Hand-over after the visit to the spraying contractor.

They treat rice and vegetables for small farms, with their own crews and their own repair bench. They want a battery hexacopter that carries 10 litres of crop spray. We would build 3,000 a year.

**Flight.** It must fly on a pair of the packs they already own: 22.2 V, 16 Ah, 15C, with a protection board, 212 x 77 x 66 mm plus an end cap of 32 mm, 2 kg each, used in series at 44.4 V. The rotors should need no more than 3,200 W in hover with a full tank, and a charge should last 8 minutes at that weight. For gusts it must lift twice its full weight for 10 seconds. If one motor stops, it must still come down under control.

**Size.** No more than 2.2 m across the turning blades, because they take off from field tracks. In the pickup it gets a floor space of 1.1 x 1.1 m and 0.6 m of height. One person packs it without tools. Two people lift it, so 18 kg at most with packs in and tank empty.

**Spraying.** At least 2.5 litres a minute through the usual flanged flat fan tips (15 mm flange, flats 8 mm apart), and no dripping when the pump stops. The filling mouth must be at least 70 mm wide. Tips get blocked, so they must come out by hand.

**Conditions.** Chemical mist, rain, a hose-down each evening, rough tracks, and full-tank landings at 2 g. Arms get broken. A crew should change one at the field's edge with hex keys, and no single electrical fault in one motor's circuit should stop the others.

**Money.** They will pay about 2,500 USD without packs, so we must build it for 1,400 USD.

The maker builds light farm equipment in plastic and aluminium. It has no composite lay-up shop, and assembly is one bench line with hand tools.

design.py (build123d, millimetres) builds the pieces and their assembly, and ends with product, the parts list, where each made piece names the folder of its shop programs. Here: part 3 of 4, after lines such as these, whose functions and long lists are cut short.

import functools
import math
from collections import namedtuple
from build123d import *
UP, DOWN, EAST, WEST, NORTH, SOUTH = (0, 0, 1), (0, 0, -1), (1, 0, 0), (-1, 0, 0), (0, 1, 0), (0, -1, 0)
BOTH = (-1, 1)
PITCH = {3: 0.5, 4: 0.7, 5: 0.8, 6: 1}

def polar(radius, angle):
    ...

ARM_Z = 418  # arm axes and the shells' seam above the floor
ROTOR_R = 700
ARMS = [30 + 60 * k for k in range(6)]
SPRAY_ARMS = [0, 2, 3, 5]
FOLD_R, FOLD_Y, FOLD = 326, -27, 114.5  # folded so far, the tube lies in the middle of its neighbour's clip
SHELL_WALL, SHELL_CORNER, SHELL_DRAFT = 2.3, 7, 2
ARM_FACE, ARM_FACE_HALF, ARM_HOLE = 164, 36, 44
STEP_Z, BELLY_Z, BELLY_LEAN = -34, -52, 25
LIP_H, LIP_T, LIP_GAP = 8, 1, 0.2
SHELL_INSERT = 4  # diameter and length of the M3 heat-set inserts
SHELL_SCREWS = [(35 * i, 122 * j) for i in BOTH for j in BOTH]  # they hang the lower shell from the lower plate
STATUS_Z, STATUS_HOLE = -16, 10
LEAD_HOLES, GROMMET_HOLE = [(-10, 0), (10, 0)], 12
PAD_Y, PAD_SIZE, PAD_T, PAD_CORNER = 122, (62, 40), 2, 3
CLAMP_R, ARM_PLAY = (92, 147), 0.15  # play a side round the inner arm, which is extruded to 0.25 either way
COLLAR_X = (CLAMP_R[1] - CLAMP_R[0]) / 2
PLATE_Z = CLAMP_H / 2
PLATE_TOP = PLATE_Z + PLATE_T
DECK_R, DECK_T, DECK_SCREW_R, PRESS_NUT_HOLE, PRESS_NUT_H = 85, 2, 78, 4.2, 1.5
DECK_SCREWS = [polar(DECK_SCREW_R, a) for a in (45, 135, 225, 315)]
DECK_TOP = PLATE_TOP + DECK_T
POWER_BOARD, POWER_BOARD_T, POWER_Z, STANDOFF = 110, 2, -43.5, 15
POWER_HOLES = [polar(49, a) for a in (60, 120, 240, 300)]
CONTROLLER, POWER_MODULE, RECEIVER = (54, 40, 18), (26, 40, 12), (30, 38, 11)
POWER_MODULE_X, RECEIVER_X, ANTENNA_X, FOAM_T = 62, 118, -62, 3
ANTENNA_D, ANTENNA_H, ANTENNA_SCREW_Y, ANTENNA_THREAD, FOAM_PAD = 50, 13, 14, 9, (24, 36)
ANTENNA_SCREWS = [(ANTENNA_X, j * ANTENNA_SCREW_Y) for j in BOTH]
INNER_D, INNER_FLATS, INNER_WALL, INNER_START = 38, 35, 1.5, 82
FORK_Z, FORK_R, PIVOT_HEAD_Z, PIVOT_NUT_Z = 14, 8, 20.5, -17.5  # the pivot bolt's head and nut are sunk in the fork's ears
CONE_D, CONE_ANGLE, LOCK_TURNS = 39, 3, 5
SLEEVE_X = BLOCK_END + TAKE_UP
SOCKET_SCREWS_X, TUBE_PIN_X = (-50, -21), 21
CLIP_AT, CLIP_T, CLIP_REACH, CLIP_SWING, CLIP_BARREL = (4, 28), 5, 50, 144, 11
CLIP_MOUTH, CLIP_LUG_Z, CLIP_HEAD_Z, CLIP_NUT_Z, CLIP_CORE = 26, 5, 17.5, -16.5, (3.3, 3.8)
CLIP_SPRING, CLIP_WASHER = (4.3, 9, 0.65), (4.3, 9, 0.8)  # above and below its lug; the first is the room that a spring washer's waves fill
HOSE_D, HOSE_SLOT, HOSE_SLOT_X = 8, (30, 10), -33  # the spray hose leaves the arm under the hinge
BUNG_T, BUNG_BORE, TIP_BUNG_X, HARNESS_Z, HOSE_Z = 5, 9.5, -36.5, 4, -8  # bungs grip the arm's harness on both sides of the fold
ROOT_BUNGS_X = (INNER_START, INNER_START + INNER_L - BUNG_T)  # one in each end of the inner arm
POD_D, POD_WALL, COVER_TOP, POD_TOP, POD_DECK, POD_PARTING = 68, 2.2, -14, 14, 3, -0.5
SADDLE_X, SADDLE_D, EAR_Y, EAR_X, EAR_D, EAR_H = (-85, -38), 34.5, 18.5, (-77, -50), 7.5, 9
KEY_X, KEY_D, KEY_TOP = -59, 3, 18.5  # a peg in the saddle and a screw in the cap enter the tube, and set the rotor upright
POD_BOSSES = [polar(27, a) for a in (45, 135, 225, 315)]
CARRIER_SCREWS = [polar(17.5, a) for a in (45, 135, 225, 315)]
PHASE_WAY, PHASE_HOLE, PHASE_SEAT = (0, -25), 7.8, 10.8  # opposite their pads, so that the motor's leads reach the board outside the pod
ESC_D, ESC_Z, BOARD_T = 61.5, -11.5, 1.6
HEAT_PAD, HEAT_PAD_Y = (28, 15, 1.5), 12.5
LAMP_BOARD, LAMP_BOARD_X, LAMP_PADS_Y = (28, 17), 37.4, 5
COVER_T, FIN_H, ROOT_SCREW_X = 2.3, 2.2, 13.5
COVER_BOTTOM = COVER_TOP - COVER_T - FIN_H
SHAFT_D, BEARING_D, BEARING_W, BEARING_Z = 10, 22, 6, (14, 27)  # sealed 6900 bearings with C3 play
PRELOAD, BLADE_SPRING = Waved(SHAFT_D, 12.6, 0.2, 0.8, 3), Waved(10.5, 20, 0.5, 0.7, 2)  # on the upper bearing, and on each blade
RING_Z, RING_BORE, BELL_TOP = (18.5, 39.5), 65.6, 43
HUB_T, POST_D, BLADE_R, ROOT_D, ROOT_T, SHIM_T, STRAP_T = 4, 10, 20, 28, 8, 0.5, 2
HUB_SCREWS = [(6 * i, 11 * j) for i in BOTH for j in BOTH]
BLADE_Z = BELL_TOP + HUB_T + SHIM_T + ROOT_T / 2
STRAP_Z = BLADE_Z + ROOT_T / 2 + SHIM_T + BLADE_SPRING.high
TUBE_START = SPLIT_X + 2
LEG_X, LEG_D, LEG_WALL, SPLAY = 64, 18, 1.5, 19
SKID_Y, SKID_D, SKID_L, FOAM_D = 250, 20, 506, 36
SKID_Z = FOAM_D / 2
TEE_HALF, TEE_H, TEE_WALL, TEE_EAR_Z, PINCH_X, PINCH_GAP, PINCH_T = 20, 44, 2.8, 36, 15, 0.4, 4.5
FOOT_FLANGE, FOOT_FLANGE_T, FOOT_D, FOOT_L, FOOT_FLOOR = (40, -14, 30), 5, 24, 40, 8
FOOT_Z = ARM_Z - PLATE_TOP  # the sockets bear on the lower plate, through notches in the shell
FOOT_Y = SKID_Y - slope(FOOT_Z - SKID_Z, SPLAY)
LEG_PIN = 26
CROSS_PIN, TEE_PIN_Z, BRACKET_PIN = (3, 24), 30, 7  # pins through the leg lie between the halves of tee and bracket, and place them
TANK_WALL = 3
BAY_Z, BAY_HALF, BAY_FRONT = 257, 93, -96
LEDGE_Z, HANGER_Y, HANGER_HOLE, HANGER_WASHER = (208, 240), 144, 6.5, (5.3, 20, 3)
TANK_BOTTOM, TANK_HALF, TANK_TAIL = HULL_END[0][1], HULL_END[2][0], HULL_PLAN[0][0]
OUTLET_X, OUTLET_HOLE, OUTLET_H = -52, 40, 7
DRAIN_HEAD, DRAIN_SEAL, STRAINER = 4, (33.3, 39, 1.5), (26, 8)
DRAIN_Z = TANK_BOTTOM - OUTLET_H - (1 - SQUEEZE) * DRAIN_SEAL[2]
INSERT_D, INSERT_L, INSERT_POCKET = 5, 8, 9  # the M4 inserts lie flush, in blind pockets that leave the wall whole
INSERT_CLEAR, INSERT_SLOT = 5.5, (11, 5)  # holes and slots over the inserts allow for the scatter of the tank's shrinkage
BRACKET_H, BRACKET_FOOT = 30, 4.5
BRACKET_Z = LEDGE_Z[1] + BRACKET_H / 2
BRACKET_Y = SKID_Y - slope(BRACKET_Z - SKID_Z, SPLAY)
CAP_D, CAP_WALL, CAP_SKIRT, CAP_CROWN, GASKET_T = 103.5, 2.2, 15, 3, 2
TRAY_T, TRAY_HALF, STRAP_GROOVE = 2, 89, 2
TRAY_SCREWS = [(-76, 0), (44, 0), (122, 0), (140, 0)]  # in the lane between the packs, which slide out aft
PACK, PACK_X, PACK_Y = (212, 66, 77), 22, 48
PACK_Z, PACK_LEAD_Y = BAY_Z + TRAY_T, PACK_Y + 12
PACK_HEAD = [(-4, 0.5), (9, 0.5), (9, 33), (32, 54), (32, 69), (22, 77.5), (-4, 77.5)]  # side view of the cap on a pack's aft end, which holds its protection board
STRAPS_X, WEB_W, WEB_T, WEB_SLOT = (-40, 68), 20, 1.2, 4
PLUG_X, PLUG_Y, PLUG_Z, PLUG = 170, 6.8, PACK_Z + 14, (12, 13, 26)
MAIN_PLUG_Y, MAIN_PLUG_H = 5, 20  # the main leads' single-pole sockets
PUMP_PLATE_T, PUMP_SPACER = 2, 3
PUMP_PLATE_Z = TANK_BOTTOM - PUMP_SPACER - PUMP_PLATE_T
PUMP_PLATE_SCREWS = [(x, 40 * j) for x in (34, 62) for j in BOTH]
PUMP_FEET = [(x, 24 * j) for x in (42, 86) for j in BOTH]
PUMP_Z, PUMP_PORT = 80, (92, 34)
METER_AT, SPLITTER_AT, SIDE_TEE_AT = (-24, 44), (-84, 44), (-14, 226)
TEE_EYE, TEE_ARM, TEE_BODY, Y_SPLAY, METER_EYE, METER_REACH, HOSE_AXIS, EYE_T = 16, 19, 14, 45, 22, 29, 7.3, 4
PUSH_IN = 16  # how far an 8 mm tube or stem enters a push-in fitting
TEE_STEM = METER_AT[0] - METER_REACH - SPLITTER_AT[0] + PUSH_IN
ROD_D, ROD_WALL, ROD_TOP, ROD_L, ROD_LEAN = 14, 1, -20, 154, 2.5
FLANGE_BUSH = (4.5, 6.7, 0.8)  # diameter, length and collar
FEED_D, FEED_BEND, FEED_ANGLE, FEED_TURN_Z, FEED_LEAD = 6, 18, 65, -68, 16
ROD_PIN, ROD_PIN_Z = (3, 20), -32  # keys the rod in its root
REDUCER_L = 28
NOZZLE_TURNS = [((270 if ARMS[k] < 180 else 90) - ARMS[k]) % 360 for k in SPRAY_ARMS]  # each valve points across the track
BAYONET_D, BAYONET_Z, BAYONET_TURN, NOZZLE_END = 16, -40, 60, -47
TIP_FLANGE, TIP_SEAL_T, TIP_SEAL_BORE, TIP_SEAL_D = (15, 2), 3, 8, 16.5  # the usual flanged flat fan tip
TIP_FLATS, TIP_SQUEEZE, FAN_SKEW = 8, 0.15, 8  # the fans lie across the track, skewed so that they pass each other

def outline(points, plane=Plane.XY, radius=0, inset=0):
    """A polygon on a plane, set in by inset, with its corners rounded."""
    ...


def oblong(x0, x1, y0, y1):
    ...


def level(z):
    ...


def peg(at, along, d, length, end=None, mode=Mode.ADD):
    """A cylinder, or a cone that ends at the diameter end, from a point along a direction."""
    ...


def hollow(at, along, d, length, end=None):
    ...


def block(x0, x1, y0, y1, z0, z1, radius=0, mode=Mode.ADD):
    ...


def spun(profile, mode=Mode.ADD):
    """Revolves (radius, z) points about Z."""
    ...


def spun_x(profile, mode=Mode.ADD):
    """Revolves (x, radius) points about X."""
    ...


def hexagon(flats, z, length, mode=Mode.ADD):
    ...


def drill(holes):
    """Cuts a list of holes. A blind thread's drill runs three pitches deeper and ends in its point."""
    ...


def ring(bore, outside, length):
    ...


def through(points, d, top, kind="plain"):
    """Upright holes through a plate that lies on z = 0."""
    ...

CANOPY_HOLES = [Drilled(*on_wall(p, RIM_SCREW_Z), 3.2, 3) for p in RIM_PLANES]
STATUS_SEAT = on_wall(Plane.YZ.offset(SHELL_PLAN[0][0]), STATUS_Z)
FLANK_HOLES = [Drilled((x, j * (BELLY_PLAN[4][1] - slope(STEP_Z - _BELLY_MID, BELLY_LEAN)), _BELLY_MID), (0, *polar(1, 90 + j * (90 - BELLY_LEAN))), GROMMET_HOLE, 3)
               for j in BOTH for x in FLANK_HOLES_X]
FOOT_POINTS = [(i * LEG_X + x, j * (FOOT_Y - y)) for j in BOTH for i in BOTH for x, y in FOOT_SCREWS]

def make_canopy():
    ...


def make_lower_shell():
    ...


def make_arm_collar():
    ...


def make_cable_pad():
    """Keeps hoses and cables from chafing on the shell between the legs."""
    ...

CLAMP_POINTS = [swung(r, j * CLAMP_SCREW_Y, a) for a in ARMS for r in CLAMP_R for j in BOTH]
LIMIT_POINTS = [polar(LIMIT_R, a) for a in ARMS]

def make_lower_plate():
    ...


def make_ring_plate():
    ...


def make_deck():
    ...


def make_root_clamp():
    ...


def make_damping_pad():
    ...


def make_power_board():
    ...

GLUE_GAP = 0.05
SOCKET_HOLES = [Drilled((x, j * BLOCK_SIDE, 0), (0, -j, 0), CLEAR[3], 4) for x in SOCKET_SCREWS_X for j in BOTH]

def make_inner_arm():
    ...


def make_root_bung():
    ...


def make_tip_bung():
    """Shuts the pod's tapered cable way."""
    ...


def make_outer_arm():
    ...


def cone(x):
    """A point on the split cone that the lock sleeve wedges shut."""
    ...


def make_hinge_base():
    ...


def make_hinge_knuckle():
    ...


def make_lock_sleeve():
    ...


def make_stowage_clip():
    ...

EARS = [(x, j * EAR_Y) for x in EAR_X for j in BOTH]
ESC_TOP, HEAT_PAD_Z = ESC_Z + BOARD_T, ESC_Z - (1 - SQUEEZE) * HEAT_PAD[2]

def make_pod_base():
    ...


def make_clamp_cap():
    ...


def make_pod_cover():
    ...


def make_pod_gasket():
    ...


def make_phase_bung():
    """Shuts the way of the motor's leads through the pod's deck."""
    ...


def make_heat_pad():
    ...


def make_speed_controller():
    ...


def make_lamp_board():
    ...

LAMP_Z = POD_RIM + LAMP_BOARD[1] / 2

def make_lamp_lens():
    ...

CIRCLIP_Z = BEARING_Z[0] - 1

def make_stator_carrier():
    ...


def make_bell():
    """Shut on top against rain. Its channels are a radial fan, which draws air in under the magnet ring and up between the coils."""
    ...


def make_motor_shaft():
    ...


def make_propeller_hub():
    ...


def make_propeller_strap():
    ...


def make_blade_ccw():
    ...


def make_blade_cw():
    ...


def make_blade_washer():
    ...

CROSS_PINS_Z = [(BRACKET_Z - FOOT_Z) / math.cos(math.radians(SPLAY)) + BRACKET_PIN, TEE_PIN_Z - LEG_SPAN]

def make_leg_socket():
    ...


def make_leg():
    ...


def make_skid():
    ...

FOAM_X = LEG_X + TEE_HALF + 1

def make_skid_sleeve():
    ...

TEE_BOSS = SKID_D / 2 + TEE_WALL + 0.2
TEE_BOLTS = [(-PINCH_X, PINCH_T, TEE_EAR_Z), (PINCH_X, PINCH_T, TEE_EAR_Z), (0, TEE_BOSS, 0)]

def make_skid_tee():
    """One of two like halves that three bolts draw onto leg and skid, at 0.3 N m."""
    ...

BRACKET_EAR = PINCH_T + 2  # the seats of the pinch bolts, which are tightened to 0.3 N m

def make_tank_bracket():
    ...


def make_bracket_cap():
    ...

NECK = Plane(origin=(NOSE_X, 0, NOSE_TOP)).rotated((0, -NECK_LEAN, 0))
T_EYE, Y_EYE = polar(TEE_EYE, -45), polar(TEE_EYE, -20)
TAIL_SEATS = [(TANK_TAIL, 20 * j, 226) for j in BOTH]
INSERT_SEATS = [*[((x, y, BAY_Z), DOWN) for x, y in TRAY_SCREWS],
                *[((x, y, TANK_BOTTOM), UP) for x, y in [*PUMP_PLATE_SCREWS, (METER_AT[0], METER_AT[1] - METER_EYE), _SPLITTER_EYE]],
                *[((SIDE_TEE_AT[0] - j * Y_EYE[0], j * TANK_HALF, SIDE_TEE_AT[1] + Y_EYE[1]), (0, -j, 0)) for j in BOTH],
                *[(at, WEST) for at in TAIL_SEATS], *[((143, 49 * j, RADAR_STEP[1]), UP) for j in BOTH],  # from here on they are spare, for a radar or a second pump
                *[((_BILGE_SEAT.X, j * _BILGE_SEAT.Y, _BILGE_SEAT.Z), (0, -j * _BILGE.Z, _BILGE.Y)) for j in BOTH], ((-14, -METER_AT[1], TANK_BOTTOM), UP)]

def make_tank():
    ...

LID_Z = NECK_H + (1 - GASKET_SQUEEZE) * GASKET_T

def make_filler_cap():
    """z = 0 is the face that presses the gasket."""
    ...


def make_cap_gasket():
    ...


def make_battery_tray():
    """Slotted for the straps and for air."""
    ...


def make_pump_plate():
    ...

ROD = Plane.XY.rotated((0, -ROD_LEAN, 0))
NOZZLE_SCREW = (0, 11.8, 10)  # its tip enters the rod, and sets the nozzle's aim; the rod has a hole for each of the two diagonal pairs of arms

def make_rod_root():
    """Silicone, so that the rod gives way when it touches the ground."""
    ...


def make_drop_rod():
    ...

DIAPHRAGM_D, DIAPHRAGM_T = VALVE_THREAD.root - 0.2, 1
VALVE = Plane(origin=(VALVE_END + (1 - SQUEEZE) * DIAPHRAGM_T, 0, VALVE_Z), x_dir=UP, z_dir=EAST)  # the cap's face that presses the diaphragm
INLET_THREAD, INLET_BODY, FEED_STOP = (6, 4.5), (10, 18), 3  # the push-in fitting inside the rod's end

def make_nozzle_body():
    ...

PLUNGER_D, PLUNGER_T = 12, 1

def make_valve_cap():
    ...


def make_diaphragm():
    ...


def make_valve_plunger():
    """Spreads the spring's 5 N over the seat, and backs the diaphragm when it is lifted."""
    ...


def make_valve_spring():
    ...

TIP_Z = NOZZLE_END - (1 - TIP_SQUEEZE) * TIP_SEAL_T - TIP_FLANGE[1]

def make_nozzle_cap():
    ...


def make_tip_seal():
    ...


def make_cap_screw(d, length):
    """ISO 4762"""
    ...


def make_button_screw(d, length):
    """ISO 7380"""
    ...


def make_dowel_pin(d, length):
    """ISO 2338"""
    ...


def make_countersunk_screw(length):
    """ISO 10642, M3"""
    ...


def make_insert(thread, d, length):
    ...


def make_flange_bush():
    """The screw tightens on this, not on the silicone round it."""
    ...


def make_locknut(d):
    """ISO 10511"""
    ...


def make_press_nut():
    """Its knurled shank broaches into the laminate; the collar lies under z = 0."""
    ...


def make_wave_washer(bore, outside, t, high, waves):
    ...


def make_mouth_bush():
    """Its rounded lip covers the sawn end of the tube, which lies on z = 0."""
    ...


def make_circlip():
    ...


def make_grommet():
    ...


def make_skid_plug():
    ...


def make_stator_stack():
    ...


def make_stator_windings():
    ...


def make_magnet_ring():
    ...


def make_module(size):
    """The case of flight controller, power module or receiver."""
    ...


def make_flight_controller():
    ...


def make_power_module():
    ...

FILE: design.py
def make_antenna():
    with BuildPart() as puck:
        spun([(0, 0), (ANTENNA_D / 2, 0), (ANTENNA_D / 2, ANTENNA_H - 5), (ANTENNA_D / 2 - 6, ANTENNA_H), (0, ANTENNA_H)])
        for j in BOTH:  # two screws set the compass's heading
            hollow((0, j * ANTENNA_SCREW_Y, 0), UP, 3, ANTENNA_THREAD)
    return puck.part


def make_status_lamp():
    with BuildPart() as lamp:
        spun([(0, -10), (STATUS_HOLE / 2 - GLUE_GAP, -10), (STATUS_HOLE / 2 - GLUE_GAP, 0), (6.5, 0), (6, 1.5), (3.5, 3), (0, 3)])
    return lamp.part


def make_battery():
    l, w, h = PACK
    with BuildPart() as pack:
        block(-l / 2, l / 2, -w / 2, w / 2, 0, h)
        fillet(pack.edges(), 3)
        with BuildPart() as head:
            extrude(outline([(l / 2 + x, z) for x, z in PACK_HEAD], Plane.XZ), w / 2 + 0.5, both=True)
            fillet(head.edges(), 4)
        block(l / 2 + 4, l / 2 + 20, -24, 24, h - 20, h + 1, 5, Mode.SUBTRACT)  # finger grip
    return pack.part


def make_battery_strap():
    with BuildPart() as strap:
        loop = oblong(-PACK[1] / 2, PACK[1] / 2, -TRAY_T, PACK[2])
        extrude(outline(loop, Plane.YZ, 1.5, -WEB_T), WEB_W / 2, both=True)
        extrude(outline(loop, Plane.YZ), WEB_W / 2, both=True, mode=Mode.SUBTRACT)
        block(-WEB_W / 2 - 2, WEB_W / 2 + 2, -5, 5, PACK[2] + 0.2, PACK[2] + 3.5, 2)  # buckle
    return strap.part


def make_battery_socket():
    """Two sockets on one foot, linked in series; x = 0 is their mouth. The main leads plug into its back."""
    mid = PLUG_Z - PACK_Z
    with BuildPart() as socket:
        block(-20, 0, -2 * PLUG_Y, 2 * PLUG_Y, 0, 2 * mid, 1)
        block(-55, -12, -8, 8, 0, 3, 3)
        for j in BOTH:
            block(-32, -18, j * 11, j * 12.5, 0, 2 * mid)  # cheeks guard the main leads' plugs
            hollow((-20, j * MAIN_PLUG_Y, MAIN_PLUG_H), EAST, 7, 8)
            block(-10, 0, j * PLUG_Y - 5.5, j * PLUG_Y + 5.5, mid - 11.5, mid + 11.5, mode=Mode.SUBTRACT)
        drill(through([(x - PLUG_X, y) for x, y in TRAY_SCREWS[2:]], INSERT_CLEAR, 3))
    return socket.part


def make_battery_plug():
    l, w, h = PLUG
    with BuildPart() as plug:
        extrude(outline(oblong(-w / 2, w / 2, -h / 2, h / 2), Plane.YZ, 2.5), l)
        block(-10, 0, -5.52, 5.52, -11.52, 11.52)  # tight in the socket
        for j in BOTH:
            block(3, l - 3, j * (w / 2 - 0.6), j * w, -7, 7, mode=Mode.SUBTRACT)
    return plug.part


def make_pump():
    """Its axis is x, with the motor forward and the head aft."""
    top = PUMP_PLATE_Z - PUMP_Z
    with BuildPart() as pump:
        spun_x([(-10, 0), (-10, 17), (-7, 20), (48, 20), (54, 24), (72, 24), (72, 0)])
        extrude(outline(oblong(-26, 26, -26, 26), Plane.YZ.offset(70), 9), 34)
        peg((104, 0, 0), EAST, 34, 7, 28)
        peg((PUMP_PORT[0], -PUMP_PORT[1], 0), NORTH, 19, 2 * PUMP_PORT[1])
        block(34, 94, -31, 31, 17, 22, 6)
        for x, y in PUMP_FEET:
            peg((x, y, 22), UP, 13, top - 22)
            hollow((x, y, top), DOWN, 3, 8)
        for j in BOTH:
            hollow((PUMP_PORT[0], j * PUMP_PORT[1], 0), (0, -j, 0), G14, 9)
        hollow((PUMP_PORT[0], -PUMP_PORT[1], 0), NORTH, 7, 2 * PUMP_PORT[1])
        spun_x([(-10, 0), (-10, 2.53), (4, 2.53), (4, 16.5), (66, 16.5), (66, 0)], Mode.SUBTRACT)
        spun_x(oblong(42, 50, 2.53, 17))
    return pump.part


def make_pump_rotor():
    with BuildPart() as rotor:
        spun_x([(-9.5, 0), (-9.5, 2.5), (8, 2.5), (8, 16), (40, 16), (40, 4), (41.9, 4), (41.9, 2.5), (56, 2.5), (56, 0)])
        peg((54, 0, 1.5), EAST, 16, 8)  # eccentric
    return rotor.part


G14, G1 = 13.16, 33.25  # pipe threads G1/4 and G1
ELBOW_H, ELBOW_REACH = 13, 24


def make_elbow(hose):
    """Push-in elbow: the stud points to -z, the mouth to +x."""
    with BuildPart() as elbow:
        peg((0, 0, 0), DOWN, G14, 7)
        hexagon(16, 0, 4)
        peg((0, 0, 4), UP, 14, ELBOW_H + 2)
        peg((-4, 0, ELBOW_H), EAST, hose + 4.6, ELBOW_REACH + 1)
        hollow((0, 0, -7), UP, 7, ELBOW_H + 9)
        hollow((0, 0, ELBOW_H), EAST, 6, ELBOW_REACH)
        collar_seat((ELBOW_REACH, 0, ELBOW_H), EAST, hose)
    return elbow.part


def collar_seat(mouth, out, hose):
    hollow(Vector(mouth) - Vector(out) * 3, -Vector(out), hose + 2.4, 3)


def make_release_collar(hose):
    """The blue ring in a push-in fitting's mouth, which lies on z = 0."""
    with BuildPart() as collar:
        spun([(hose / 2, 0), (hose / 2 + 2.8, 0), (hose / 2 + 2.8, -1.6), (hose / 2 + 1.2, -1.6), (hose / 2 + 1.2, -6), (hose / 2, -6)])
    return collar.part


def branches(splay):
    return [Vector(*polar(1, angle)) for angle in (270, splay, 180 - splay)]


def make_hose_tee(splay, eye, stem=0):
    """Push-in tee, or with splay a Y piece, lying on z = 0 with a screw eye. Its inlet points to -y, and may be a stem that plugs into another fitting."""
    middle, reach, mouths = Vector(0, 0, HOSE_AXIS), TEE_ARM - 3, branches(splay)[bool(stem):]
    with BuildPart() as tee:
        with BuildSketch():
            SlotCenterPoint((eye[0] / 2, eye[1] / 2), eye, 10)
        extrude(amount=EYE_T)
        peg((0, 0, 0), UP, TEE_BODY + 7, 2 * HOSE_AXIS)
        for out in mouths:
            peg(middle + out * 6, out, TEE_BODY, reach - 6)
        if stem:
            peg(middle, SOUTH, HOSE_D, stem)
            hollow(middle, SOUTH, 6, stem)
        hollow((0, 0, HOSE_AXIS - 3.5), UP, 10, 7)
        hollow((*eye, 0), UP, INSERT_CLEAR, EYE_T)
        for out in mouths:
            hollow(middle, out, 6, reach)
            collar_seat(middle + out * TEE_ARM, out, HOSE_D)
    return tee.part


def make_flow_meter():
    with BuildPart() as meter:
        peg((0, 0, 0), UP, 32, 20)
        peg((3 - METER_REACH, 0, HOSE_AXIS), EAST, TEE_BODY, 2 * METER_REACH - 6)
        block(-6, 6, 0, METER_EYE + 5, 0, EYE_T, 4)
        hollow((-METER_REACH, 0, HOSE_AXIS), EAST, 6, 2 * METER_REACH)
        hollow((0, METER_EYE, 0), UP, INSERT_CLEAR, EYE_T)
        for i in BOTH:
            collar_seat((i * METER_REACH, 0, HOSE_AXIS), (i, 0, 0), HOSE_D)
            hollow((i * METER_REACH, 0, HOSE_AXIS), (-i, 0, 0), HOSE_D, PUSH_IN)
    return meter.part


def make_spray_tip():
    """Its V slot, its flats and its fan lie along x."""
    with BuildPart() as tip:
        r, t = TIP_FLANGE[0] / 2, TIP_FLANGE[1]
        spun([(2.5, t), (r, t), (r, 0), (6, 0), (6, -5), (4.5, -7.5), (0.5, -7.5), (0.5, -5), (2.5, -3)])
        extrude(outline([(0, -5.5), (1, -8), (-1, -8)], Plane.YZ), 7, both=True, mode=Mode.SUBTRACT)
        for j in BOTH:
            block(-r, r, j * TIP_FLATS / 2, j * r, -8, 0, mode=Mode.SUBTRACT)
    return tip.part


def make_tank_outlet():
    """Weld-in boss, flush with the tank's floor inside."""
    with BuildPart() as outlet:
        r = OUTLET_HOLE / 2
        spun([(G1 / 2, OUTLET_H), (r + 1, OUTLET_H), (r + 4, 0), (r, 0), (r, -TANK_WALL), (G1 / 2, -TANK_WALL)])
    return outlet.part


DRAIN_THREAD, STRAINER_Z = 10, 7


def make_drain_plug():
    """A reducing bush whose hollow is the tank's sump; z = 0 is the face that presses the seal. It comes out with the strainer, and drains the tank."""
    with BuildPart() as plug:
        hexagon(41, 0, -DRAIN_HEAD)
        peg((0, 0, 0), UP, G1, DRAIN_THREAD)
        seat = STRAINER[0] / 2 - 0.04
        spun([(0, -DRAIN_HEAD), (G14 / 2, -DRAIN_HEAD), (G14 / 2, 4), (seat - 2, STRAINER_Z), (seat, STRAINER_Z), (seat, DRAIN_THREAD), (0, DRAIN_THREAD)], Mode.SUBTRACT)
    return plug.part


def make_strainer():
    d, high = STRAINER
    with BuildPart() as cage:
        peg((0, 0, 0), UP, d, 3)
        with BuildSketch():
            with PolarLocations(0, 3, angular_range=180):
                Rectangle(d - 1, 1.5)
        extrude(amount=high)
        hollow((0, 0, 0), UP, d - 4, high - 1.5)
    return cage.part


def make_cap_vent():
    with BuildPart() as vent:
        spun([(0.6, 1.5), (5, 1.5), (6, 0), (2.95, 0), (2.95, -CAP_WALL), (3.35, -CAP_WALL), (2.6, -5.5), (2.1, -5.5), (2.1, 0), (0.6, 0)])
        block(-4, 4, -0.6, 0.6, -5.5, 0, mode=Mode.SUBTRACT)  # the slit lets the barb spring in
    return vent.part


# The feed tube leaves the rod's slot, rising inboard, and ends in the reducer
FEED_OUT = Vector(UP).rotate(Axis.Y, -FEED_ANGLE)
FEED_KNEE = Vector(-FEED_BEND * (1 - FEED_OUT.Z), 0, FEED_TURN_Z - FEED_BEND * FEED_OUT.X)
REDUCER = Plane(origin=FEED_KNEE + FEED_OUT * FEED_LEAD, z_dir=FEED_OUT)


def make_feed_tube():
    start = (0, 0, ROD_TOP - ROD_L + FEED_STOP)
    with BuildPart() as tube:
        with BuildLine():
            rise = Line(start, (0, 0, FEED_TURN_Z))
            TangentArc(rise @ 1, FEED_KNEE, tangent=UP)
            Line(FEED_KNEE, REDUCER.origin + FEED_OUT * 10)
        with BuildSketch(level(start[2])):
            Circle(FEED_D / 2)
            Circle(FEED_D / 2 - 1, mode=Mode.SUBTRACT)
        sweep()
    return tube.part


def make_inlet_fitting():
    """A round push-in fitting, tightened by the hexagon in its bore."""
    (stud, deep), (d, length) = INLET_THREAD, INLET_BODY
    with BuildPart() as fitting:
        peg((0, 0, 0), DOWN, stud, deep)
        peg((0, 0, 0), UP, d, length)
        spun(oblong(d / 2 - 1, d, length - 3, length - 1.5), Mode.SUBTRACT)
        hollow((0, 0, FEED_STOP), UP, FEED_D, length)
        hexagon(3, -deep, length, Mode.SUBTRACT)
    return fitting.part


def make_reducer():
    with BuildPart() as reducer:
        end = REDUCER_L - 3
        spun([(FEED_D / 2, 0), (5.5, 0), (5.5, 9), (4.2, 11), (4.2, 13), (6.5, 15), (6.5, end), (3, end), (2, 10), (FEED_D / 2, 10)])
        collar_seat((0, 0, REDUCER_L), UP, 8)
    return reducer.part


def facing(at, out, x_dir=None):
    """The place of a piece whose z points along out: a screw's head, a nut, a fitting's mouth."""
    return Plane(origin=at, x_dir=x_dir, z_dir=out).location


if __name__ == "__main__":
    body = Pos(0, 0, ARM_Z)
    arms = [body * Rot(0, 0, angle) for angle in ARMS]
    hinges = [arm * Pos(FOLD_R, 0, 0) for arm in arms]
    pods = [arm * Pos(ROTOR_R, 0, 0) for arm in arms]
    hubs = [pod * Rot(0, 0, 90) for pod in pods]

    posts = [[hub * Rot(0, 0, turn) * Pos(BLADE_R, 0, BLADE_Z) for turn in (0, 180)] for hub in hubs]
    roots = [pods[k] * Pos(0, 0, COVER_BOTTOM) for k in SPRAY_ARMS]
    rods = [root * ROD.location for root in roots]
    nozzles = [rod * Pos(0, 0, ROD_TOP - ROD_L) * Rot(0, 0, turn) for rod, turn in zip(rods, NOZZLE_TURNS)]
    valves = [nozzle * VALVE.location for nozzle in nozzles]
    reducers = [rod * REDUCER.location for rod in rods]
    sides = [Rot(0, 0, 0), Rot(0, 0, 180)]
    legs = [side * Pos(i * LEG_X, -FOOT_Y, FOOT_Z) * Rot(-SPLAY, 0, 0) for side in sides for i in BOTH]
    skids = [side * Pos(0, -SKID_Y, SKID_Z) * Rot(-SPLAY, 0, 0) for side in sides]
    tees = [skid * Pos(i * LEG_X, 0, 0) for skid in skids for i in BOTH]
    brackets = [side * Pos(i * LEG_X, -BRACKET_Y, BRACKET_Z) for side in sides for i in BOTH]
    hangers = [side * Pos(i * LEG_X, -HANGER_Y, 0) for side in sides for i in BOTH]
    lid = NECK.location * Pos(0, 0, LID_Z)
    meter = facing((*METER_AT, TANK_BOTTOM), DOWN, EAST)
    hose_tees = [facing((*SPLITTER_AT, TANK_BOTTOM), DOWN, SOUTH),
                 *[facing((SIDE_TEE_AT[0], j * TANK_HALF, SIDE_TEE_AT[1]), (0, j, 0), (-j, 0, 0)) for j in BOTH]]
    drain = Pos(OUTLET_X, 0, DRAIN_Z)
    elbows = [drain * facing((0, 0, -DRAIN_HEAD), DOWN, (*polar(1, -30), 0)),
              *[facing((PUMP_PORT[0], j * PUMP_PORT[1], PUMP_Z), (0, j, 0), Vector(WEST).rotate(Axis.Y, rise)) for j, rise in zip(BOTH, (0, 30))]]
    elbow_mouths = [elbow * facing((ELBOW_REACH, 0, ELBOW_H), EAST) for elbow in elbows]
    # The 8 mm mouths, and the fitting that each belongs to
    mouths = [(elbow_mouths[2], "Pressure elbow-1"), *[(meter * facing((i * METER_REACH, 0, HOSE_AXIS), (i, 0, 0)), "Flow meter-1") for i in (1, -1)],
              *[(tee * facing(out * TEE_ARM + (0, 0, HOSE_AXIS), out), name)
                for tee, name, outs in zip(hose_tees, ("Hose tee-1", "Y piece-1", "Y piece-2"), (branches(0)[1:], *2 * [branches(Y_SPLAY)])) for out in outs],
              *[(reducer * Pos(0, 0, REDUCER_L), f"Reducer-{n}") for n, reducer in enumerate(reducers, 1)]]
    TANK_MOUTHS = len(mouths) - len(reducers)
    pads = [(-14, DECK_TOP), (14, DECK_TOP), (POWER_MODULE_X, DECK_TOP), (RECEIVER_X, PLATE_TOP)]

    @functools.cache
    def piece(make, *sizes):
        return make(*sizes)

    def screw(d, length):
        return piece(make_cap_screw, d, length)

    def button(d, length):
        return piece(make_button_screw, d, length)

    def head_of(hole):
        return facing(hole.at, -Vector(hole.along))

    insert_seats = [*[head_of(hole) * Pos(0, 0, LIP_T - SHELL_WALL) for hole in CANOPY_HOLES], *[Pos(x, y, POWER_Z) for x, y in POWER_HOLES],
                    *[Pos(x, y, -PLATE_TOP) for x, y in SHELL_SCREWS]]
    grommets = [*[body * Pos(x, y, BELLY_Z) for x, y in LEAD_HOLES], *[body * facing(hole.at, hole.along) for hole in FLANK_HOLES]]

    assembly = Compound(children=[
        body * Pos(0, 0, -PLATE_TOP) * make_lower_plate(),  # Lower plate-1
        body * Pos(0, 0, PLATE_Z) * make_ring_plate(),  # Ring plate-1
        body * Pos(0, 0, PLATE_TOP) * make_deck(),  # Deck-1
        body * make_canopy(),  # Canopy-1
        body * make_lower_shell(),  # Lower shell-1
        *[body * head_of(hole) * button(3, 5) for hole in CANOPY_HOLES],  # Rim screw
        *[body * seat * piece(make_insert, 3, SHELL_INSERT, SHELL_INSERT) for seat in insert_seats],  # Shell insert
        *[body * Pos(x, y, -PLATE_Z) * button(3, 6) for x, y in SHELL_SCREWS],  # Shell screw
        *[arm * Pos(CLAMP_R[0] + COLLAR_X, 0, 0) * piece(make_root_clamp) for arm in arms],  # Root clamp
        *[body * facing((x, y, -PLATE_TOP), DOWN) * screw(4, 12) for x, y in CLAMP_POINTS],  # Lower plate screw
        *[body * Pos(x, y, PLATE_TOP) * screw(4, 12) for x, y in CLAMP_POINTS[::2]],  # Ring plate screw
        *[body * Pos(x, y, PLATE_TOP) * screw(4, 35) for x, y in CLAMP_POINTS[1::2]],  # Root clamp screw
        *[body * Pos(x, y, PLATE_TOP) * screw(4, 12) for x, y in LIMIT_POINTS],  # Limit screw
        *[arm * Pos(ARM_FACE, 0, 0) * piece(make_arm_collar) for arm in arms],  # Arm collar
        *[body * Pos(0, j * PAD_Y, STEP_Z - PAD_T) * piece(make_cable_pad) for j in BOTH],  # Cable pad
        *[seat * piece(make_grommet) for seat in grommets],  # Grommet
        body * facing(STATUS_SEAT[0], -Vector(STATUS_SEAT[1])) * make_status_lamp(),  # Status lamp-1
        body * Pos(0, 0, POWER_Z) * make_power_board(),  # Power board-1
        *[body * Pos(x, y, POWER_Z + POWER_BOARD_T) * button(3, 6) for x, y in POWER_HOLES],  # Board screw
        *[body * Pos(x, y, DECK_TOP) * piece(ring, 3.2, 6, STANDOFF) for x, y in ANTENNA_SCREWS],  # Standoff
        *[body * facing((x, y, PLATE_TOP), DOWN) * screw(3, 25) for x, y in ANTENNA_SCREWS],  # Standoff screw
        *[body * Pos(x, y, DECK_TOP) * button(3, 6) for x, y in DECK_SCREWS],  # Deck screw
        *[body * Pos(x, y, PLATE_Z) * piece(make_press_nut) for x, y in DECK_SCREWS],  # Press nut
        *[body * Pos(x, 0, z) * piece(make_damping_pad) for x, z in pads],  # Damping pad
        body * Pos(0, 0, DECK_TOP + FOAM_T) * make_flight_controller(),  # Flight controller-1
        body * Pos(POWER_MODULE_X, 0, DECK_TOP + FOAM_T) * make_power_module(),  # Power module-1
        body * Pos(RECEIVER_X, 0, PLATE_TOP + FOAM_T) * make_module(RECEIVER),  # Receiver-1
        body * Pos(ANTENNA_X, 0, DECK_TOP + STANDOFF) * make_antenna(),  # Satellite antenna-1
        *[arm * Pos(INNER_START, 0, 0) * piece(make_inner_arm) for arm in arms],  # Inner arm
        *[arm * facing((x, 0, 0), EAST, NORTH) * piece(make_root_bung) for x in ROOT_BUNGS_X for arm in arms],  # Root bung
        *[pod * facing((TIP_BUNG_X, 0, 0), EAST, NORTH) * piece(make_tip_bung) for pod in pods],  # Tip bung
        *[hinge * piece(make_hinge_base) for hinge in hinges],  # Hinge base
        *[hinge * head_of(hole) * button(3, 6) for hinge in hinges for hole in SOCKET_HOLES],  # Hinge screw
        *[hinge * piece(make_hinge_knuckle) for hinge in hinges],  # Hinge knuckle
        *[hinge * Pos(TUBE_START, 0, 0) * piece(make_outer_arm) for hinge in hinges],  # Outer arm
        *[hinge * facing((TUBE_PIN_X, 0.5 - cone(TUBE_PIN_X)[1], 0), NORTH) * piece(make_dowel_pin, 4, 5) for hinge in hinges],  # Tube pin
        *[hinge * facing((TUBE_START, 0, 0), WEST) * piece(make_mouth_bush) for hinge in hinges],  # Mouth bush
        *[hinge * Pos(SLEEVE_X, 0, 0) * piece(make_lock_sleeve) for hinge in hinges],  # Lock sleeve
        *[hinge * Pos(0, FOLD_Y, PIVOT_HEAD_Z) * button(5, 45) for hinge in hinges],  # Pivot bolt
        *[hinge * facing((0, FOLD_Y, PIVOT_NUT_Z), DOWN, EAST) * piece(make_locknut, 5) for hinge in hinges],  # Pivot nut
        *[hinge * Pos(*CLIP_AT) * piece(make_stowage_clip) for hinge in hinges],  # Stowage clip
        *[hinge * Pos(*CLIP_AT, CLIP_LUG_Z) * piece(ring, *CLIP_SPRING) for hinge in hinges],  # Clip wave washer
        *[hinge * facing((*CLIP_AT, -CLIP_LUG_Z), DOWN) * piece(ring, *CLIP_WASHER) for hinge in hinges],  # Clip washer
        *[hinge * Pos(*CLIP_AT, CLIP_HEAD_Z) * screw(4, 40) for hinge in hinges],  # Clip bolt
        *[hinge * facing((*CLIP_AT, CLIP_NUT_Z), DOWN, EAST) * piece(make_locknut, 4) for hinge in hinges],  # Clip nut
        *[pod * piece(make_pod_base) for pod in pods],  # Pod base
        *[pod * piece(make_clamp_cap) for pod in pods],  # Clamp cap
        *[pod * Pos(x, y, EAR_H) * screw(3, 16) for pod in pods for x, y in EARS],  # Clamp cap screw
        *[pod * Pos(KEY_X, 0, KEY_TOP) * button(3, 5) for pod in pods],  # Key screw
        *[pod * Pos(*PHASE_WAY, POD_TOP - POD_DECK) * piece(make_phase_bung) for pod in pods],  # Phase bung
        *[pod * piece(make_stator_carrier) for pod in pods],  # Stator carrier
        *[pod * facing((x, y, POD_TOP - POD_DECK), DOWN) * screw(3, 8) for pod in pods for x, y in CARRIER_SCREWS],  # Motor screw
        *[pod * Pos(0, 0, z) * piece(ring, 14.4, BEARING_D, BEARING_W) for pod in pods for z in BEARING_Z],  # Bearing outer ring
        *[pod * Pos(0, 0, z) * piece(ring, SHAFT_D, 13.8, BEARING_W) for pod in pods for z in BEARING_Z],  # Bearing inner ring
        *[pod * Pos(0, 0, BEARING_Z[1] + BEARING_W) * piece(make_wave_washer, *PRELOAD) for pod in pods],  # Preload washer
        *[pod * piece(make_stator_stack) for pod in pods],  # Stator stack
        *[pod * piece(make_stator_windings) for pod in pods],  # Stator windings
        *[pod * piece(make_magnet_ring) for pod in pods],  # Magnet ring
        *[hub * piece(make_bell) for hub in hubs],  # Bell
        *[hub * piece(make_motor_shaft) for hub in hubs],  # Motor shaft
        *[hub * Pos(0, 0, CIRCLIP_Z) * piece(make_circlip) for hub in hubs],  # Circlip
        *[hub * Pos(0, 0, BELL_TOP) * piece(make_propeller_hub) for hub in hubs],  # Propeller hub
        *[hub * Pos(x, y, BELL_TOP + HUB_T) * piece(make_countersunk_screw, 8) for hub in hubs for x, y in HUB_SCREWS],  # Hub screw
        *[post * piece(make_blade_ccw) for pair in posts[::2] for post in pair],  # Blade CCW
        *[post * piece(make_blade_cw) for pair in posts[1::2] for post in pair],  # Blade CW
        *[post * Pos(0, 0, z) * piece(make_blade_washer) for z in (-ROOT_T / 2 - SHIM_T, ROOT_T / 2) for pair in posts for post in pair],  # Blade washer
        *[post * Pos(0, 0, ROOT_T / 2 + SHIM_T) * piece(make_wave_washer, *BLADE_SPRING) for pair in posts for post in pair],  # Blade wave washer
        *[hub * Pos(0, 0, STRAP_Z) * piece(make_propeller_strap) for hub in hubs],  # Propeller strap
        *[hub * Pos(i * BLADE_R, 0, STRAP_Z + STRAP_T) * button(4, 10) for hub in hubs for i in BOTH],  # Blade bolt
        *[pod * Pos(0, 0, ESC_Z) * piece(make_speed_controller) for pod in pods],  # Speed controller
        *[pod * Pos(0, HEAT_PAD_Y, HEAT_PAD_Z) * piece(make_heat_pad) for pod in pods],  # Heat pad
        *[pod * Pos(0, 0, COVER_TOP) * piece(make_pod_gasket) for pod in pods],  # Pod gasket
        *[pod * piece(make_pod_cover) for pod in pods],  # Pod cover
        *[pod * facing((x, y, COVER_TOP - COVER_T), DOWN) * button(3, 12) for pod in pods for x, y in POD_BOSSES],  # Cover screw
        *[pod * facing((LAMP_BOARD_X, 0, LAMP_Z), EAST, NORTH) * piece(make_lamp_board) for pod in pods],  # Lamp board
        *[pods[k] * piece(make_lamp_lens) for k in (0, 5)],  # Green lens
        *[pods[k] * piece(make_lamp_lens) for k in (1, 4)],  # White lens
        *[pods[k] * piece(make_lamp_lens) for k in (2, 3)],  # Red lens
        *[leg * piece(make_leg_socket) for leg in legs],  # Leg socket
        *[body * Pos(x, y, -PLATE_Z) * screw(3, 8) for x, y in FOOT_POINTS],  # Leg socket screw
        *[leg * Pos(0, 0, -FOOT_FLOOR) * piece(make_leg) for leg in legs],  # Leg
        *[leg * facing((FOOT_D / 2, 0, -LEG_PIN), EAST) * screw(3, 30) for leg in legs],  # Leg bolt
        *[leg * facing((-FOOT_D / 2, 0, -LEG_PIN), WEST) * piece(make_locknut, 3) for leg in legs],  # Leg nut
        *[leg * facing((-CROSS_PIN[1] / 2, 0, z), EAST) * piece(make_dowel_pin, *CROSS_PIN) for leg in legs for z in CROSS_PINS_Z],  # Leg pin
        *[skid * piece(make_skid) for skid in skids],  # Skid
        *[skid * facing((i * FOAM_X, 0, 0), (i, 0, 0)) * piece(make_skid_sleeve) for skid in skids for i in BOTH],  # Skid sleeve
        *[skid * facing((i * SKID_L / 2, 0, 0), (i, 0, 0)) * piece(make_skid_plug) for skid in skids for i in BOTH],  # Skid plug
        *[tee * Rot(0, 0, turn) * piece(make_skid_tee) for tee in tees for turn in (0, 180)],  # Skid tee
        *[tee * facing((x, -y, z), SOUTH) * screw(3, 16) for tee in tees for x, y, z in TEE_BOLTS[:2]],  # Tee bolt
        *[tee * facing((0, -TEE_BOSS, 0), SOUTH) * screw(3, 30) for tee in tees],  # Skid bolt
        *[tee * facing(at, NORTH, UP) * piece(make_locknut, 3) for tee in tees for at in TEE_BOLTS],  # Tee nut
        *[bracket * piece(make_tank_bracket) for bracket in brackets],  # Tank bracket
        *[bracket * piece(make_bracket_cap) for bracket in brackets],  # Bracket cap
        *[bracket * facing((i * PINCH_X, -BRACKET_EAR, 0), SOUTH) * screw(3, 20) for bracket in brackets for i in BOTH],  # Bracket bolt
        *[bracket * facing((i * PINCH_X, BRACKET_EAR, 0), NORTH, UP) * piece(make_locknut, 3) for bracket in brackets for i in BOTH],  # Bracket nut
        make_tank(),  # Tank-1
        *[hanger * facing((0, 0, LEDGE_Z[0]), DOWN) * piece(ring, *HANGER_WASHER) for hanger in hangers],  # Hanger washer
        *[hanger * facing((0, 0, LEDGE_Z[0] - HANGER_WASHER[2]), DOWN) * button(5, 50) for hanger in hangers],  # Hanger bolt
        *[hanger * facing((0, 0, LEDGE_Z[1] + BRACKET_FOOT), UP, NORTH) * piece(make_locknut, 5) for hanger in hangers],  # Hanger nut
        *[facing(at, -Vector(way)) * piece(make_insert, 4, INSERT_D, INSERT_L) for at, way in INSERT_SEATS],  # Tank insert
        *[facing(at, EAST) * button(4, 8) for at in TAIL_SEATS],  # Tail screw
        lid * make_filler_cap(),  # Filler cap-1
        lid * Pos(0, 0, -GASKET_T) * make_cap_gasket(),  # Cap gasket-1
        lid * Pos(0, 0, CAP_CROWN + CAP_WALL) * make_cap_vent(),  # Cap vent-1
        facing((OUTLET_X, 0, TANK_BOTTOM), DOWN) * make_tank_outlet(),  # Tank outlet-1
        drain * make_drain_plug(),  # Drain plug-1
        drain * ring(*DRAIN_SEAL),  # Drain seal-1
        drain * Pos(0, 0, STRAINER_Z) * make_strainer(),  # Strainer-1
        Pos(0, 0, BAY_Z) * make_battery_tray(),  # Battery tray-1
        *[Pos(x, y, PACK_Z) * button(4, 10) for x, y in TRAY_SCREWS[:2]],  # Tray screw
        *[Pos(x, y, PACK_Z + 3) * button(4, 12) for x, y in TRAY_SCREWS[2:]],  # Battery socket screw
        Pos(PLUG_X, 0, PACK_Z) * make_battery_socket(),  # Battery socket-1
        *[Pos(PACK_X, j * PACK_Y, PACK_Z) * piece(make_battery) for j in BOTH],  # Battery
        *[Pos(PLUG_X, j * PLUG_Y, PLUG_Z) * piece(make_battery_plug) for j in BOTH],  # Battery plug
        *[Pos(x, j * PACK_Y, PACK_Z) * piece(make_battery_strap) for j in BOTH for x in STRAPS_X],  # Battery strap
        Pos(0, 0, PUMP_PLATE_Z) * make_pump_plate(),  # Pump plate-1
        *[Pos(x, y, TANK_BOTTOM - PUMP_SPACER) * piece(ring, 4.3, 12, PUMP_SPACER) for x, y in PUMP_PLATE_SCREWS],  # Pump spacer
        *[facing((x, y, PUMP_PLATE_Z), DOWN) * button(4, 12) for x, y in PUMP_PLATE_SCREWS],  # Pump plate screw
        Pos(0, 0, PUMP_Z) * make_pump(),  # Pump-1
        Pos(0, 0, PUMP_Z) * make_pump_rotor(),  # Pump rotor-1
        *[Pos(x, y, PUMP_PLATE_Z + PUMP_PLATE_T) * button(3, 8) for x, y in PUMP_FEET],  # Pump screw
        *[elbow * piece(make_elbow, 12) for elbow in elbows[:2]],  # Suction elbow
        *[mouth * piece(make_release_collar, 12) for mouth in elbow_mouths[:2]],  # Suction collar
        elbows[2] * make_elbow(8),  # Pressure elbow-1
        meter * make_flow_meter(),  # Flow meter-1
        hose_tees[0] * make_hose_tee(0, T_EYE, TEE_STEM),  # Hose tee-1
        *[tee * piece(make_hose_tee, Y_SPLAY, Y_EYE) for tee in hose_tees[1:]],  # Y piece
        *[at * Pos(*eye, EYE_T) * button(4, 12) for at, eye in zip([meter, *hose_tees], [(0, METER_EYE), T_EYE, Y_EYE, Y_EYE])],  # Fitting screw
        *[mouth * piece(make_release_collar, 8) for mouth, _ in mouths],  # Release collar
        *[rod * piece(make_rod_root) for rod in rods],  # Rod root
        *[root * facing((i * ROOT_SCREW_X, 0, 0), DOWN) * piece(make_flange_bush) for root in roots for i in BOTH],  # Flange bush
        *[root * facing((i * ROOT_SCREW_X, 0, -sum(FLANGE_BUSH[1:])), DOWN) * screw(3, 12) for root in roots for i in BOTH],  # Rod screw
        *[rod * piece(make_drop_rod) for rod in rods],  # Drop rod
        *[rod * facing((0, -ROD_PIN[1] / 2, ROD_PIN_Z), NORTH) * piece(make_dowel_pin, *ROD_PIN) for rod in rods],  # Rod pin
        *[rod * piece(make_feed_tube) for rod in rods],  # Feed tube
        *[reducer * piece(make_reducer) for reducer in reducers],  # Reducer
        *[nozzle * piece(make_nozzle_body) for nozzle in nozzles],  # Nozzle body
        *[nozzle * piece(make_inlet_fitting) for nozzle in nozzles],  # Inlet fitting
        *[nozzle * facing(NOZZLE_SCREW, NORTH) * button(3, 6) for nozzle in nozzles],  # Nozzle screw
        *[valve * Pos(0, 0, -DIAPHRAGM_T) * piece(make_diaphragm) for valve in valves],  # Diaphragm
        *[valve * piece(make_valve_plunger) for valve in valves],  # Valve plunger
        *[valve * Pos(0, 0, PLUNGER_T) * piece(make_valve_spring) for valve in valves],  # Valve spring
        *[valve * piece(make_valve_cap) for valve in valves],  # Valve cap
        *[nozzle * Pos(0, 0, TIP_Z + TIP_FLANGE[1]) * piece(make_tip_seal) for nozzle in nozzles],  # Tip seal
        *[nozzle * Pos(0, 0, TIP_Z) * Rot(0, 0, FAN_SKEW) * piece(make_spray_tip) for nozzle in nozzles],  # Spray tip
        *[nozzle * Rot(0, 0, BAYONET_TURN / 2) * piece(make_nozzle_cap) for nozzle in nozzles],  # Nozzle cap
    ])

    SIX, FOUR = range(1, 7), range(1, 5)
    LENSES = ["Green lens-1", "White lens-1", "Red lens-1", "Red lens-2", "White lens-2", "Green lens-2"]

    def of(name, n, each=1):
        """The copies of a piece that belong to arm, leg or nozzle n."""
        return [f"{name}-{each * (n - 1) + k + 1}" for k in range(each)]

    def every(name, count):
        return of(name, 1, count)

    def blades(n):
        return of("Blade CCW" if n % 2 else "Blade CW", (n + 1) // 2, 2)

    def unlocked(n):
        """An arm that is ready to fold: sleeve run back, blades laid along it."""
        return {f"lock {n}": 360 * LOCK_TURNS, f"blade {n}a": 90, f"blade {n}b": -90}

    def spot(place, *point):
        return [round(v, 2) for v in (place * Pos(*(point or (0, 0, 0)))).position]

    def way(place, direction=UP):
        return [round(v, 5) for v in (place * Pos(*direction)).position - place.position]

    def put(copies, direction=None, travel=30):
        step = {"put": [copies] if isinstance(copies, str) else copies}
        return {**step, "from": list(direction), "travel": travel} if direction else step

    def screwed(copy, place, direction, helix, travel=30):
        return {**put(copy, way(place, direction), travel), "lead": helix.pitch, "at": spot(place)}

    def group(name, *steps):
        return {"group": name, "steps": list(steps)}

    def thread(male, d, pitch, start, end):
        return {"male": male, "d": d, "pitch": pitch, "from": list(start), "to": list(end)}

    def made(name, material, finish, **more):
        return {name: {"folder": name.lower().replace(" ", "_"), "material": material, "finish": finish, **more}}

    def unit(name, material, finish, grams, **more):
        return {"bought": name, "material": material, "finish": finish, "grams": grams, **more}

    CARBON, NYLON, NATURAL = ("phenolic laminate", "#1d1e21 plastic"), ("PA6-GF30", "black plastic"), ("HDPE", "#f1f2e6 plastic")
    ANODISED, CAST, RUBBER = ("aluminium 6061-T6", "#202124 anodised aluminium"), ("aluminium A380", "black paint"), ("rubber EPDM", "black rubber")
    BLUE, MOTOR = ("ASA", "#1560d0 plastic"), "frameless brushless outrunner motor 6215, 180 KV, 24 slots, 28 poles, 50 V 2400 W peak"
    PUMP = "brushless motor with diaphragm pump head and driver, 44 V 60 W, 5 L/min, 5 bar"
    SCREWS = {"ISO4762 M4x12": ["Lower plate screw", "Ring plate screw", "Limit screw"], "ISO4762 M4x35": ["Root clamp screw"], "ISO4762 M4x40": ["Clip bolt"],
              "ISO4762 M3x8": ["Motor screw", "Leg socket screw"], "ISO10642 M3x8": ["Hub screw"], "ISO4762 M3x12": ["Rod screw"],
              "ISO4762 M3x16": ["Clamp cap screw", "Tee bolt"], "ISO4762 M3x20": ["Bracket bolt"], "ISO4762 M3x25": ["Standoff screw"],
              "ISO4762 M3x30": ["Leg bolt", "Skid bolt"], "ISO7380 M3x5": ["Rim screw", "Key screw"], "ISO7380 M3x8": ["Pump screw"],
              "ISO7380 M3x6": ["Deck screw", "Hinge screw", "Board screw", "Shell screw", "Nozzle screw"], "ISO7380 M3x12": ["Cover screw"],
              "ISO7380 M4x10": ["Blade bolt", "Tray screw"], "ISO7380 M4x12": ["Battery socket screw", "Fitting screw", "Pump plate screw"],
              "ISO7380 M5x45": ["Pivot bolt"], "ISO7380 M5x50": ["Hanger bolt"], "INSERT M3x4": ["Shell insert"], "INSERT M4x8": ["Tank insert"],
              "ISO2338 4x5": ["Tube pin"], "ISO2338 3x24": ["Leg pin"], "ISO2338 3x20": ["Rod pin"],
              "ISO7089 M4": ["Clip washer"], "ISO10511 M5": ["Pivot nut", "Hanger nut"], "ISO10511 M4": ["Clip nut"],
              "ISO10511 M3": ["Leg nut", "Tee nut", "Bracket nut"], "BEARING 6900": ["Bearing outer ring", "Bearing inner ring"]}
    pieces = {
        **made("Canopy", *BLUE), **made("Lower shell", *BLUE),
        **made("Lower plate", *CARBON), **made("Ring plate", *CARBON), **made("Deck", *CARBON), **made("Battery tray", *CARBON), **made("Pump plate", *CARBON),
        **made("Outer arm", *CARBON), **made("Leg", *CARBON), **made("Skid", *CARBON), **made("Drop rod", *CARBON),
        **made("Inner arm", *ANODISED), **made("Stator carrier", *ANODISED), **made("Bell", "aluminium 7075-T6", ANODISED[1]),
        **made("Propeller strap", *ANODISED), **made("Propeller hub", "aluminium 7075-T6", ANODISED[1]),
        **made("Motor shaft", "stainless steel 420", "stainless steel"),
        **made("Root clamp", *CAST), **made("Pod base", *CAST), **made("Clamp cap", *CAST), **made("Pod cover", *CAST), **made("Leg socket", *CAST),
        **made("Hinge base", *NYLON), **made("Hinge knuckle", *NYLON), **made("Lock sleeve", *CAST),
        **made("Stowage clip", "PA6", "black plastic"), **made("Skid tee", *NYLON), **made("Tank bracket", *NYLON), **made("Bracket cap", *NYLON),
        **made("Blade CCW", *NYLON), **made("Blade CW", *NYLON),
        **made("Arm collar", *RUBBER), **made("Cable pad", *RUBBER), **made("Root bung", *RUBBER), **made("Tip bung", *RUBBER),
        **made("Pod gasket", "foam", "black foam"), **made("Phase bung", *RUBBER),
        **made("Damping pad", "foam", "grey foam"), **made("Skid sleeve", "foam", "#2c2e30 foam"), **made("Heat pad", "silicone", "grey rubber"),
        **made("Power board", "FR4", "green"), **made("Speed controller", "FR4", "green"), **made("Lamp board", "FR4", "white"),  # coated against spray
        **made("Green lens", "PC", "#8cf0b0 plastic", folder="lamp_lens"), **made("White lens", "PC", "white plastic", folder="lamp_lens"),
        **made("Red lens", "PC", "#e03a28 plastic", folder="lamp_lens"),
        **made("Tank", *NATURAL), **made("Filler cap", "PP", "black plastic"),
        **made("Cap gasket", "foam", "grey foam"), **made("Diaphragm", "rubber FKM", "black rubber"), **made("Tip seal", "rubber FKM", "black rubber"),
        **made("Rod root", "silicone", "black rubber"), **made("Valve spring", "stainless steel 304", "stainless steel"),
        **made("Nozzle body", *NYLON), **made("Valve cap", "acetal (POM)", "black plastic"),
        **made("Nozzle cap", "PA6-GF30", "#12a56c plastic"), **made("Valve plunger", "acetal (POM)", "black plastic"),
        **{name: {"bought": size, "finish": "brass" if "INSERT" in size else "stainless steel"} for size, names in SCREWS.items() for name in names},
        "Circlip": unit("shaft circlip DIN 471 10 x 1, groove 9.6 x 1.1", "spring steel", "blackened spring steel", 0.43),
        "Tail screw": {"bought": "ISO7380 M4x8", "finish": "blackened stainless steel"},
        "Preload washer": unit("wave spring washer 10 x 12.6 x 0.2, 1.2 high, 25 N at 0.8", "spring steel", "blackened spring steel", 0.072, flexible=True),
        "Clip wave washer": unit("wave spring washer 4.3 x 9 x 0.2, 1.2 high, 17 N at 0.65", "stainless spring steel 301", "stainless steel", 0.08, flexible=True),
        "Blade wave washer": unit("wave spring washer 10.5 x 20 x 0.5, 1.5 high, 100 N at 0.7", "stainless spring steel 301", "stainless steel", 0.9, flexible=True),
        "Standoff": unit("round nylon spacer 15 long, bore 3.2, outside 6", "PA6", "white plastic", 0.35),
        "Mouth bush": unit("cable end bush for 30 x 1.5 round tube", "LDPE", "black plastic", 1.1),
        "Press nut": unit("knurled broaching nut M3 for a 4.2 mm hole", "stainless steel 303", "stainless steel", 0.3,
                          threads=[thread(False, 3, 0.5, (0, 0, PRESS_NUT_H), (0, 0, -PRESS_NUT_H))]),
        "Grommet": unit("push-in cable bushing with a cone, bore 8, for a 12 mm hole", "rubber", "black rubber", 0.7),
        "Flange bush": unit("flanged compression limiter for M3, 4.5 x 7.5", "stainless steel 303", "stainless steel", 0.65),
        "Skid plug": unit("tube plug for 20 x 1.5 round tube", "LDPE", "black plastic", 1.3),
        "Blade washer": unit("ptfe washer 10.2 x 20 x 0.5", "PTFE", "white plastic", 0.25),
        "Hanger washer": unit("nylon washer 5.3 x 20 x 3", "PA6", "black plastic", 1),
        "Pump spacer": unit("nylon washer 4.3 x 12 x 3", "PA6", "black plastic", 0.35),
        "Stator stack": unit(MOTOR, "laminated silicon steel", "steel", 150), "Stator windings": unit(MOTOR, "copper, varnished", "copper", 80),
        "Magnet ring": unit(MOTOR, "steel ring with neodymium magnets", "#26272b paint", 68),
        "Flight controller": unit("agricultural flight controller with gyros, accelerometers and barometer, 5 V 3 W", "aluminium", "dark grey paint", 60),
        "Power module": unit("power module 11 to 55 V in, 5 V 3 A out, with battery voltage sensing", "aluminium", "black paint", 30),
        "Receiver": unit("2.4 GHz radio receiver with telemetry, 5 V 1 W", "ABS", "black plastic", 16),
        "Satellite antenna": unit("GNSS antenna with compass, 5 V 0.5 W", "ABS", "white plastic", 35,
                                  threads=[thread(False, 3, 0.5, (0, y, 0), (0, y, ANTENNA_THREAD)) for _, y in ANTENNA_SCREWS]),
        "Status lamp": unit("status LED module 5 V 0.3 W for a 10 mm hole", "PC", "#8cf0b0 plastic", 4),
        "Battery": unit("lithium polymer battery pack 6S 22.2 V 16000 mAh 15C, with protection board and thermistor", "lithium polymer", "#232326 plastic", 2000),
        "Battery strap": unit("hook and loop battery strap 20 x 350 with buckle", "fabric", "black fabric", 9, flexible=True),
        "Battery socket": unit("twin anti-spark battery socket 150 A 60 V with series link", "PA6", "black plastic", 32),
        "Battery plug": unit("anti-spark battery plug 150 A 60 V", "PA6", "#e0b020 plastic", 15),
        "Pump": unit(PUMP, "PA6-GF30", "black plastic", 300,
                     threads=[*[thread(False, 3, 0.5, (x, y, PUMP_PLATE_Z - PUMP_Z), (x, y, PUMP_PLATE_Z - PUMP_Z - 8)) for x, y in PUMP_FEET],
                              *[thread(False, G14, 1.337, (PUMP_PORT[0], j * PUMP_PORT[1], 0), (PUMP_PORT[0], j * (PUMP_PORT[1] - 9), 0)) for j in BOTH]]),
        "Pump rotor": unit(PUMP, "steel", "steel", 90),
        **{name: unit(f"push-in elbow G1/4, {hose} mm tube, 10 bar", "acetal (POM)", "black plastic", 12, threads=[thread(True, G14, 1.337, (0, 0, 0), (0, 0, -7))])
           for name, hose in (("Suction elbow", 12), ("Pressure elbow", 8))},
        "Suction collar": unit("release collar of a 12 mm push-in fitting", "acetal (POM)", "#2438a8 plastic", 0.6),
        "Release collar": unit("release collar of an 8 mm push-in fitting", "acetal (POM)", "#2438a8 plastic", 0.4),
        "Hose tee": unit("push-in tee with plug-in stem, 8 mm tube, with screw eye, 10 bar", "acetal (POM)", "black plastic", 10),
        "Y piece": unit("push-in Y piece, 8 mm tube, with screw eye, 10 bar", "acetal (POM)", "black plastic", 10),

        "Reducer": unit("push-in reducer 8 to 6 mm tube, 10 bar", "acetal (POM)", "black plastic", 5),
        "Inlet fitting": unit("round push-in fitting M6 with seal and inner hexagon, 6 mm tube, 10 bar", "stainless steel 316", "stainless steel", 7,
                              threads=[thread(True, INLET_THREAD[0], PITCH[INLET_THREAD[0]], (0, 0, 0), (0, 0, -INLET_THREAD[1]))]),
        "Feed tube": unit("PU hose 6 x 4", "TPU", "#dfe9ee plastic", 3, flexible=True, tube=FEED_D),
        "Flow meter": unit("Hall turbine flow meter 0.3 to 6 L/min, 5 V, 8 mm push-in", "acetal (POM)", "#e8e8e0 plastic", 35),
        "Tank outlet": unit("spin-weld tank boss G1", *NATURAL, 6, threads=[thread(False, G1, 2.309, (0, 0, OUTLET_H), (0, 0, -TANK_WALL))]),
        "Drain plug": unit("reducing bush G1 to G1/4", "PP", "black plastic", 10,
                           threads=[thread(True, G1, 2.309, (0, 0, 0), (0, 0, DRAIN_THREAD)), thread(False, G14, 1.337, (0, 0, -DRAIN_HEAD), (0, 0, 4))]),
        "Drain seal": unit("flat seal 33.3 x 39 x 1.5 for G1", "rubber FKM", "black rubber", 0.9),
        "Strainer": unit("push-in suction strainer, 50 mesh, 26 mm", "PP", "white plastic", 0.7),
        "Cap vent": unit("snap-in breather vent for a 6 mm hole", "PP", "black plastic", 0.4),
        "Spray tip": unit("flat fan spray tip 110-02", "acetal (POM)", "#12a56c plastic", 1.2),
    }

    bodies, joins, joints, stops, drives = {"frame": ["Lower plate-1"]}, [], [], [], []
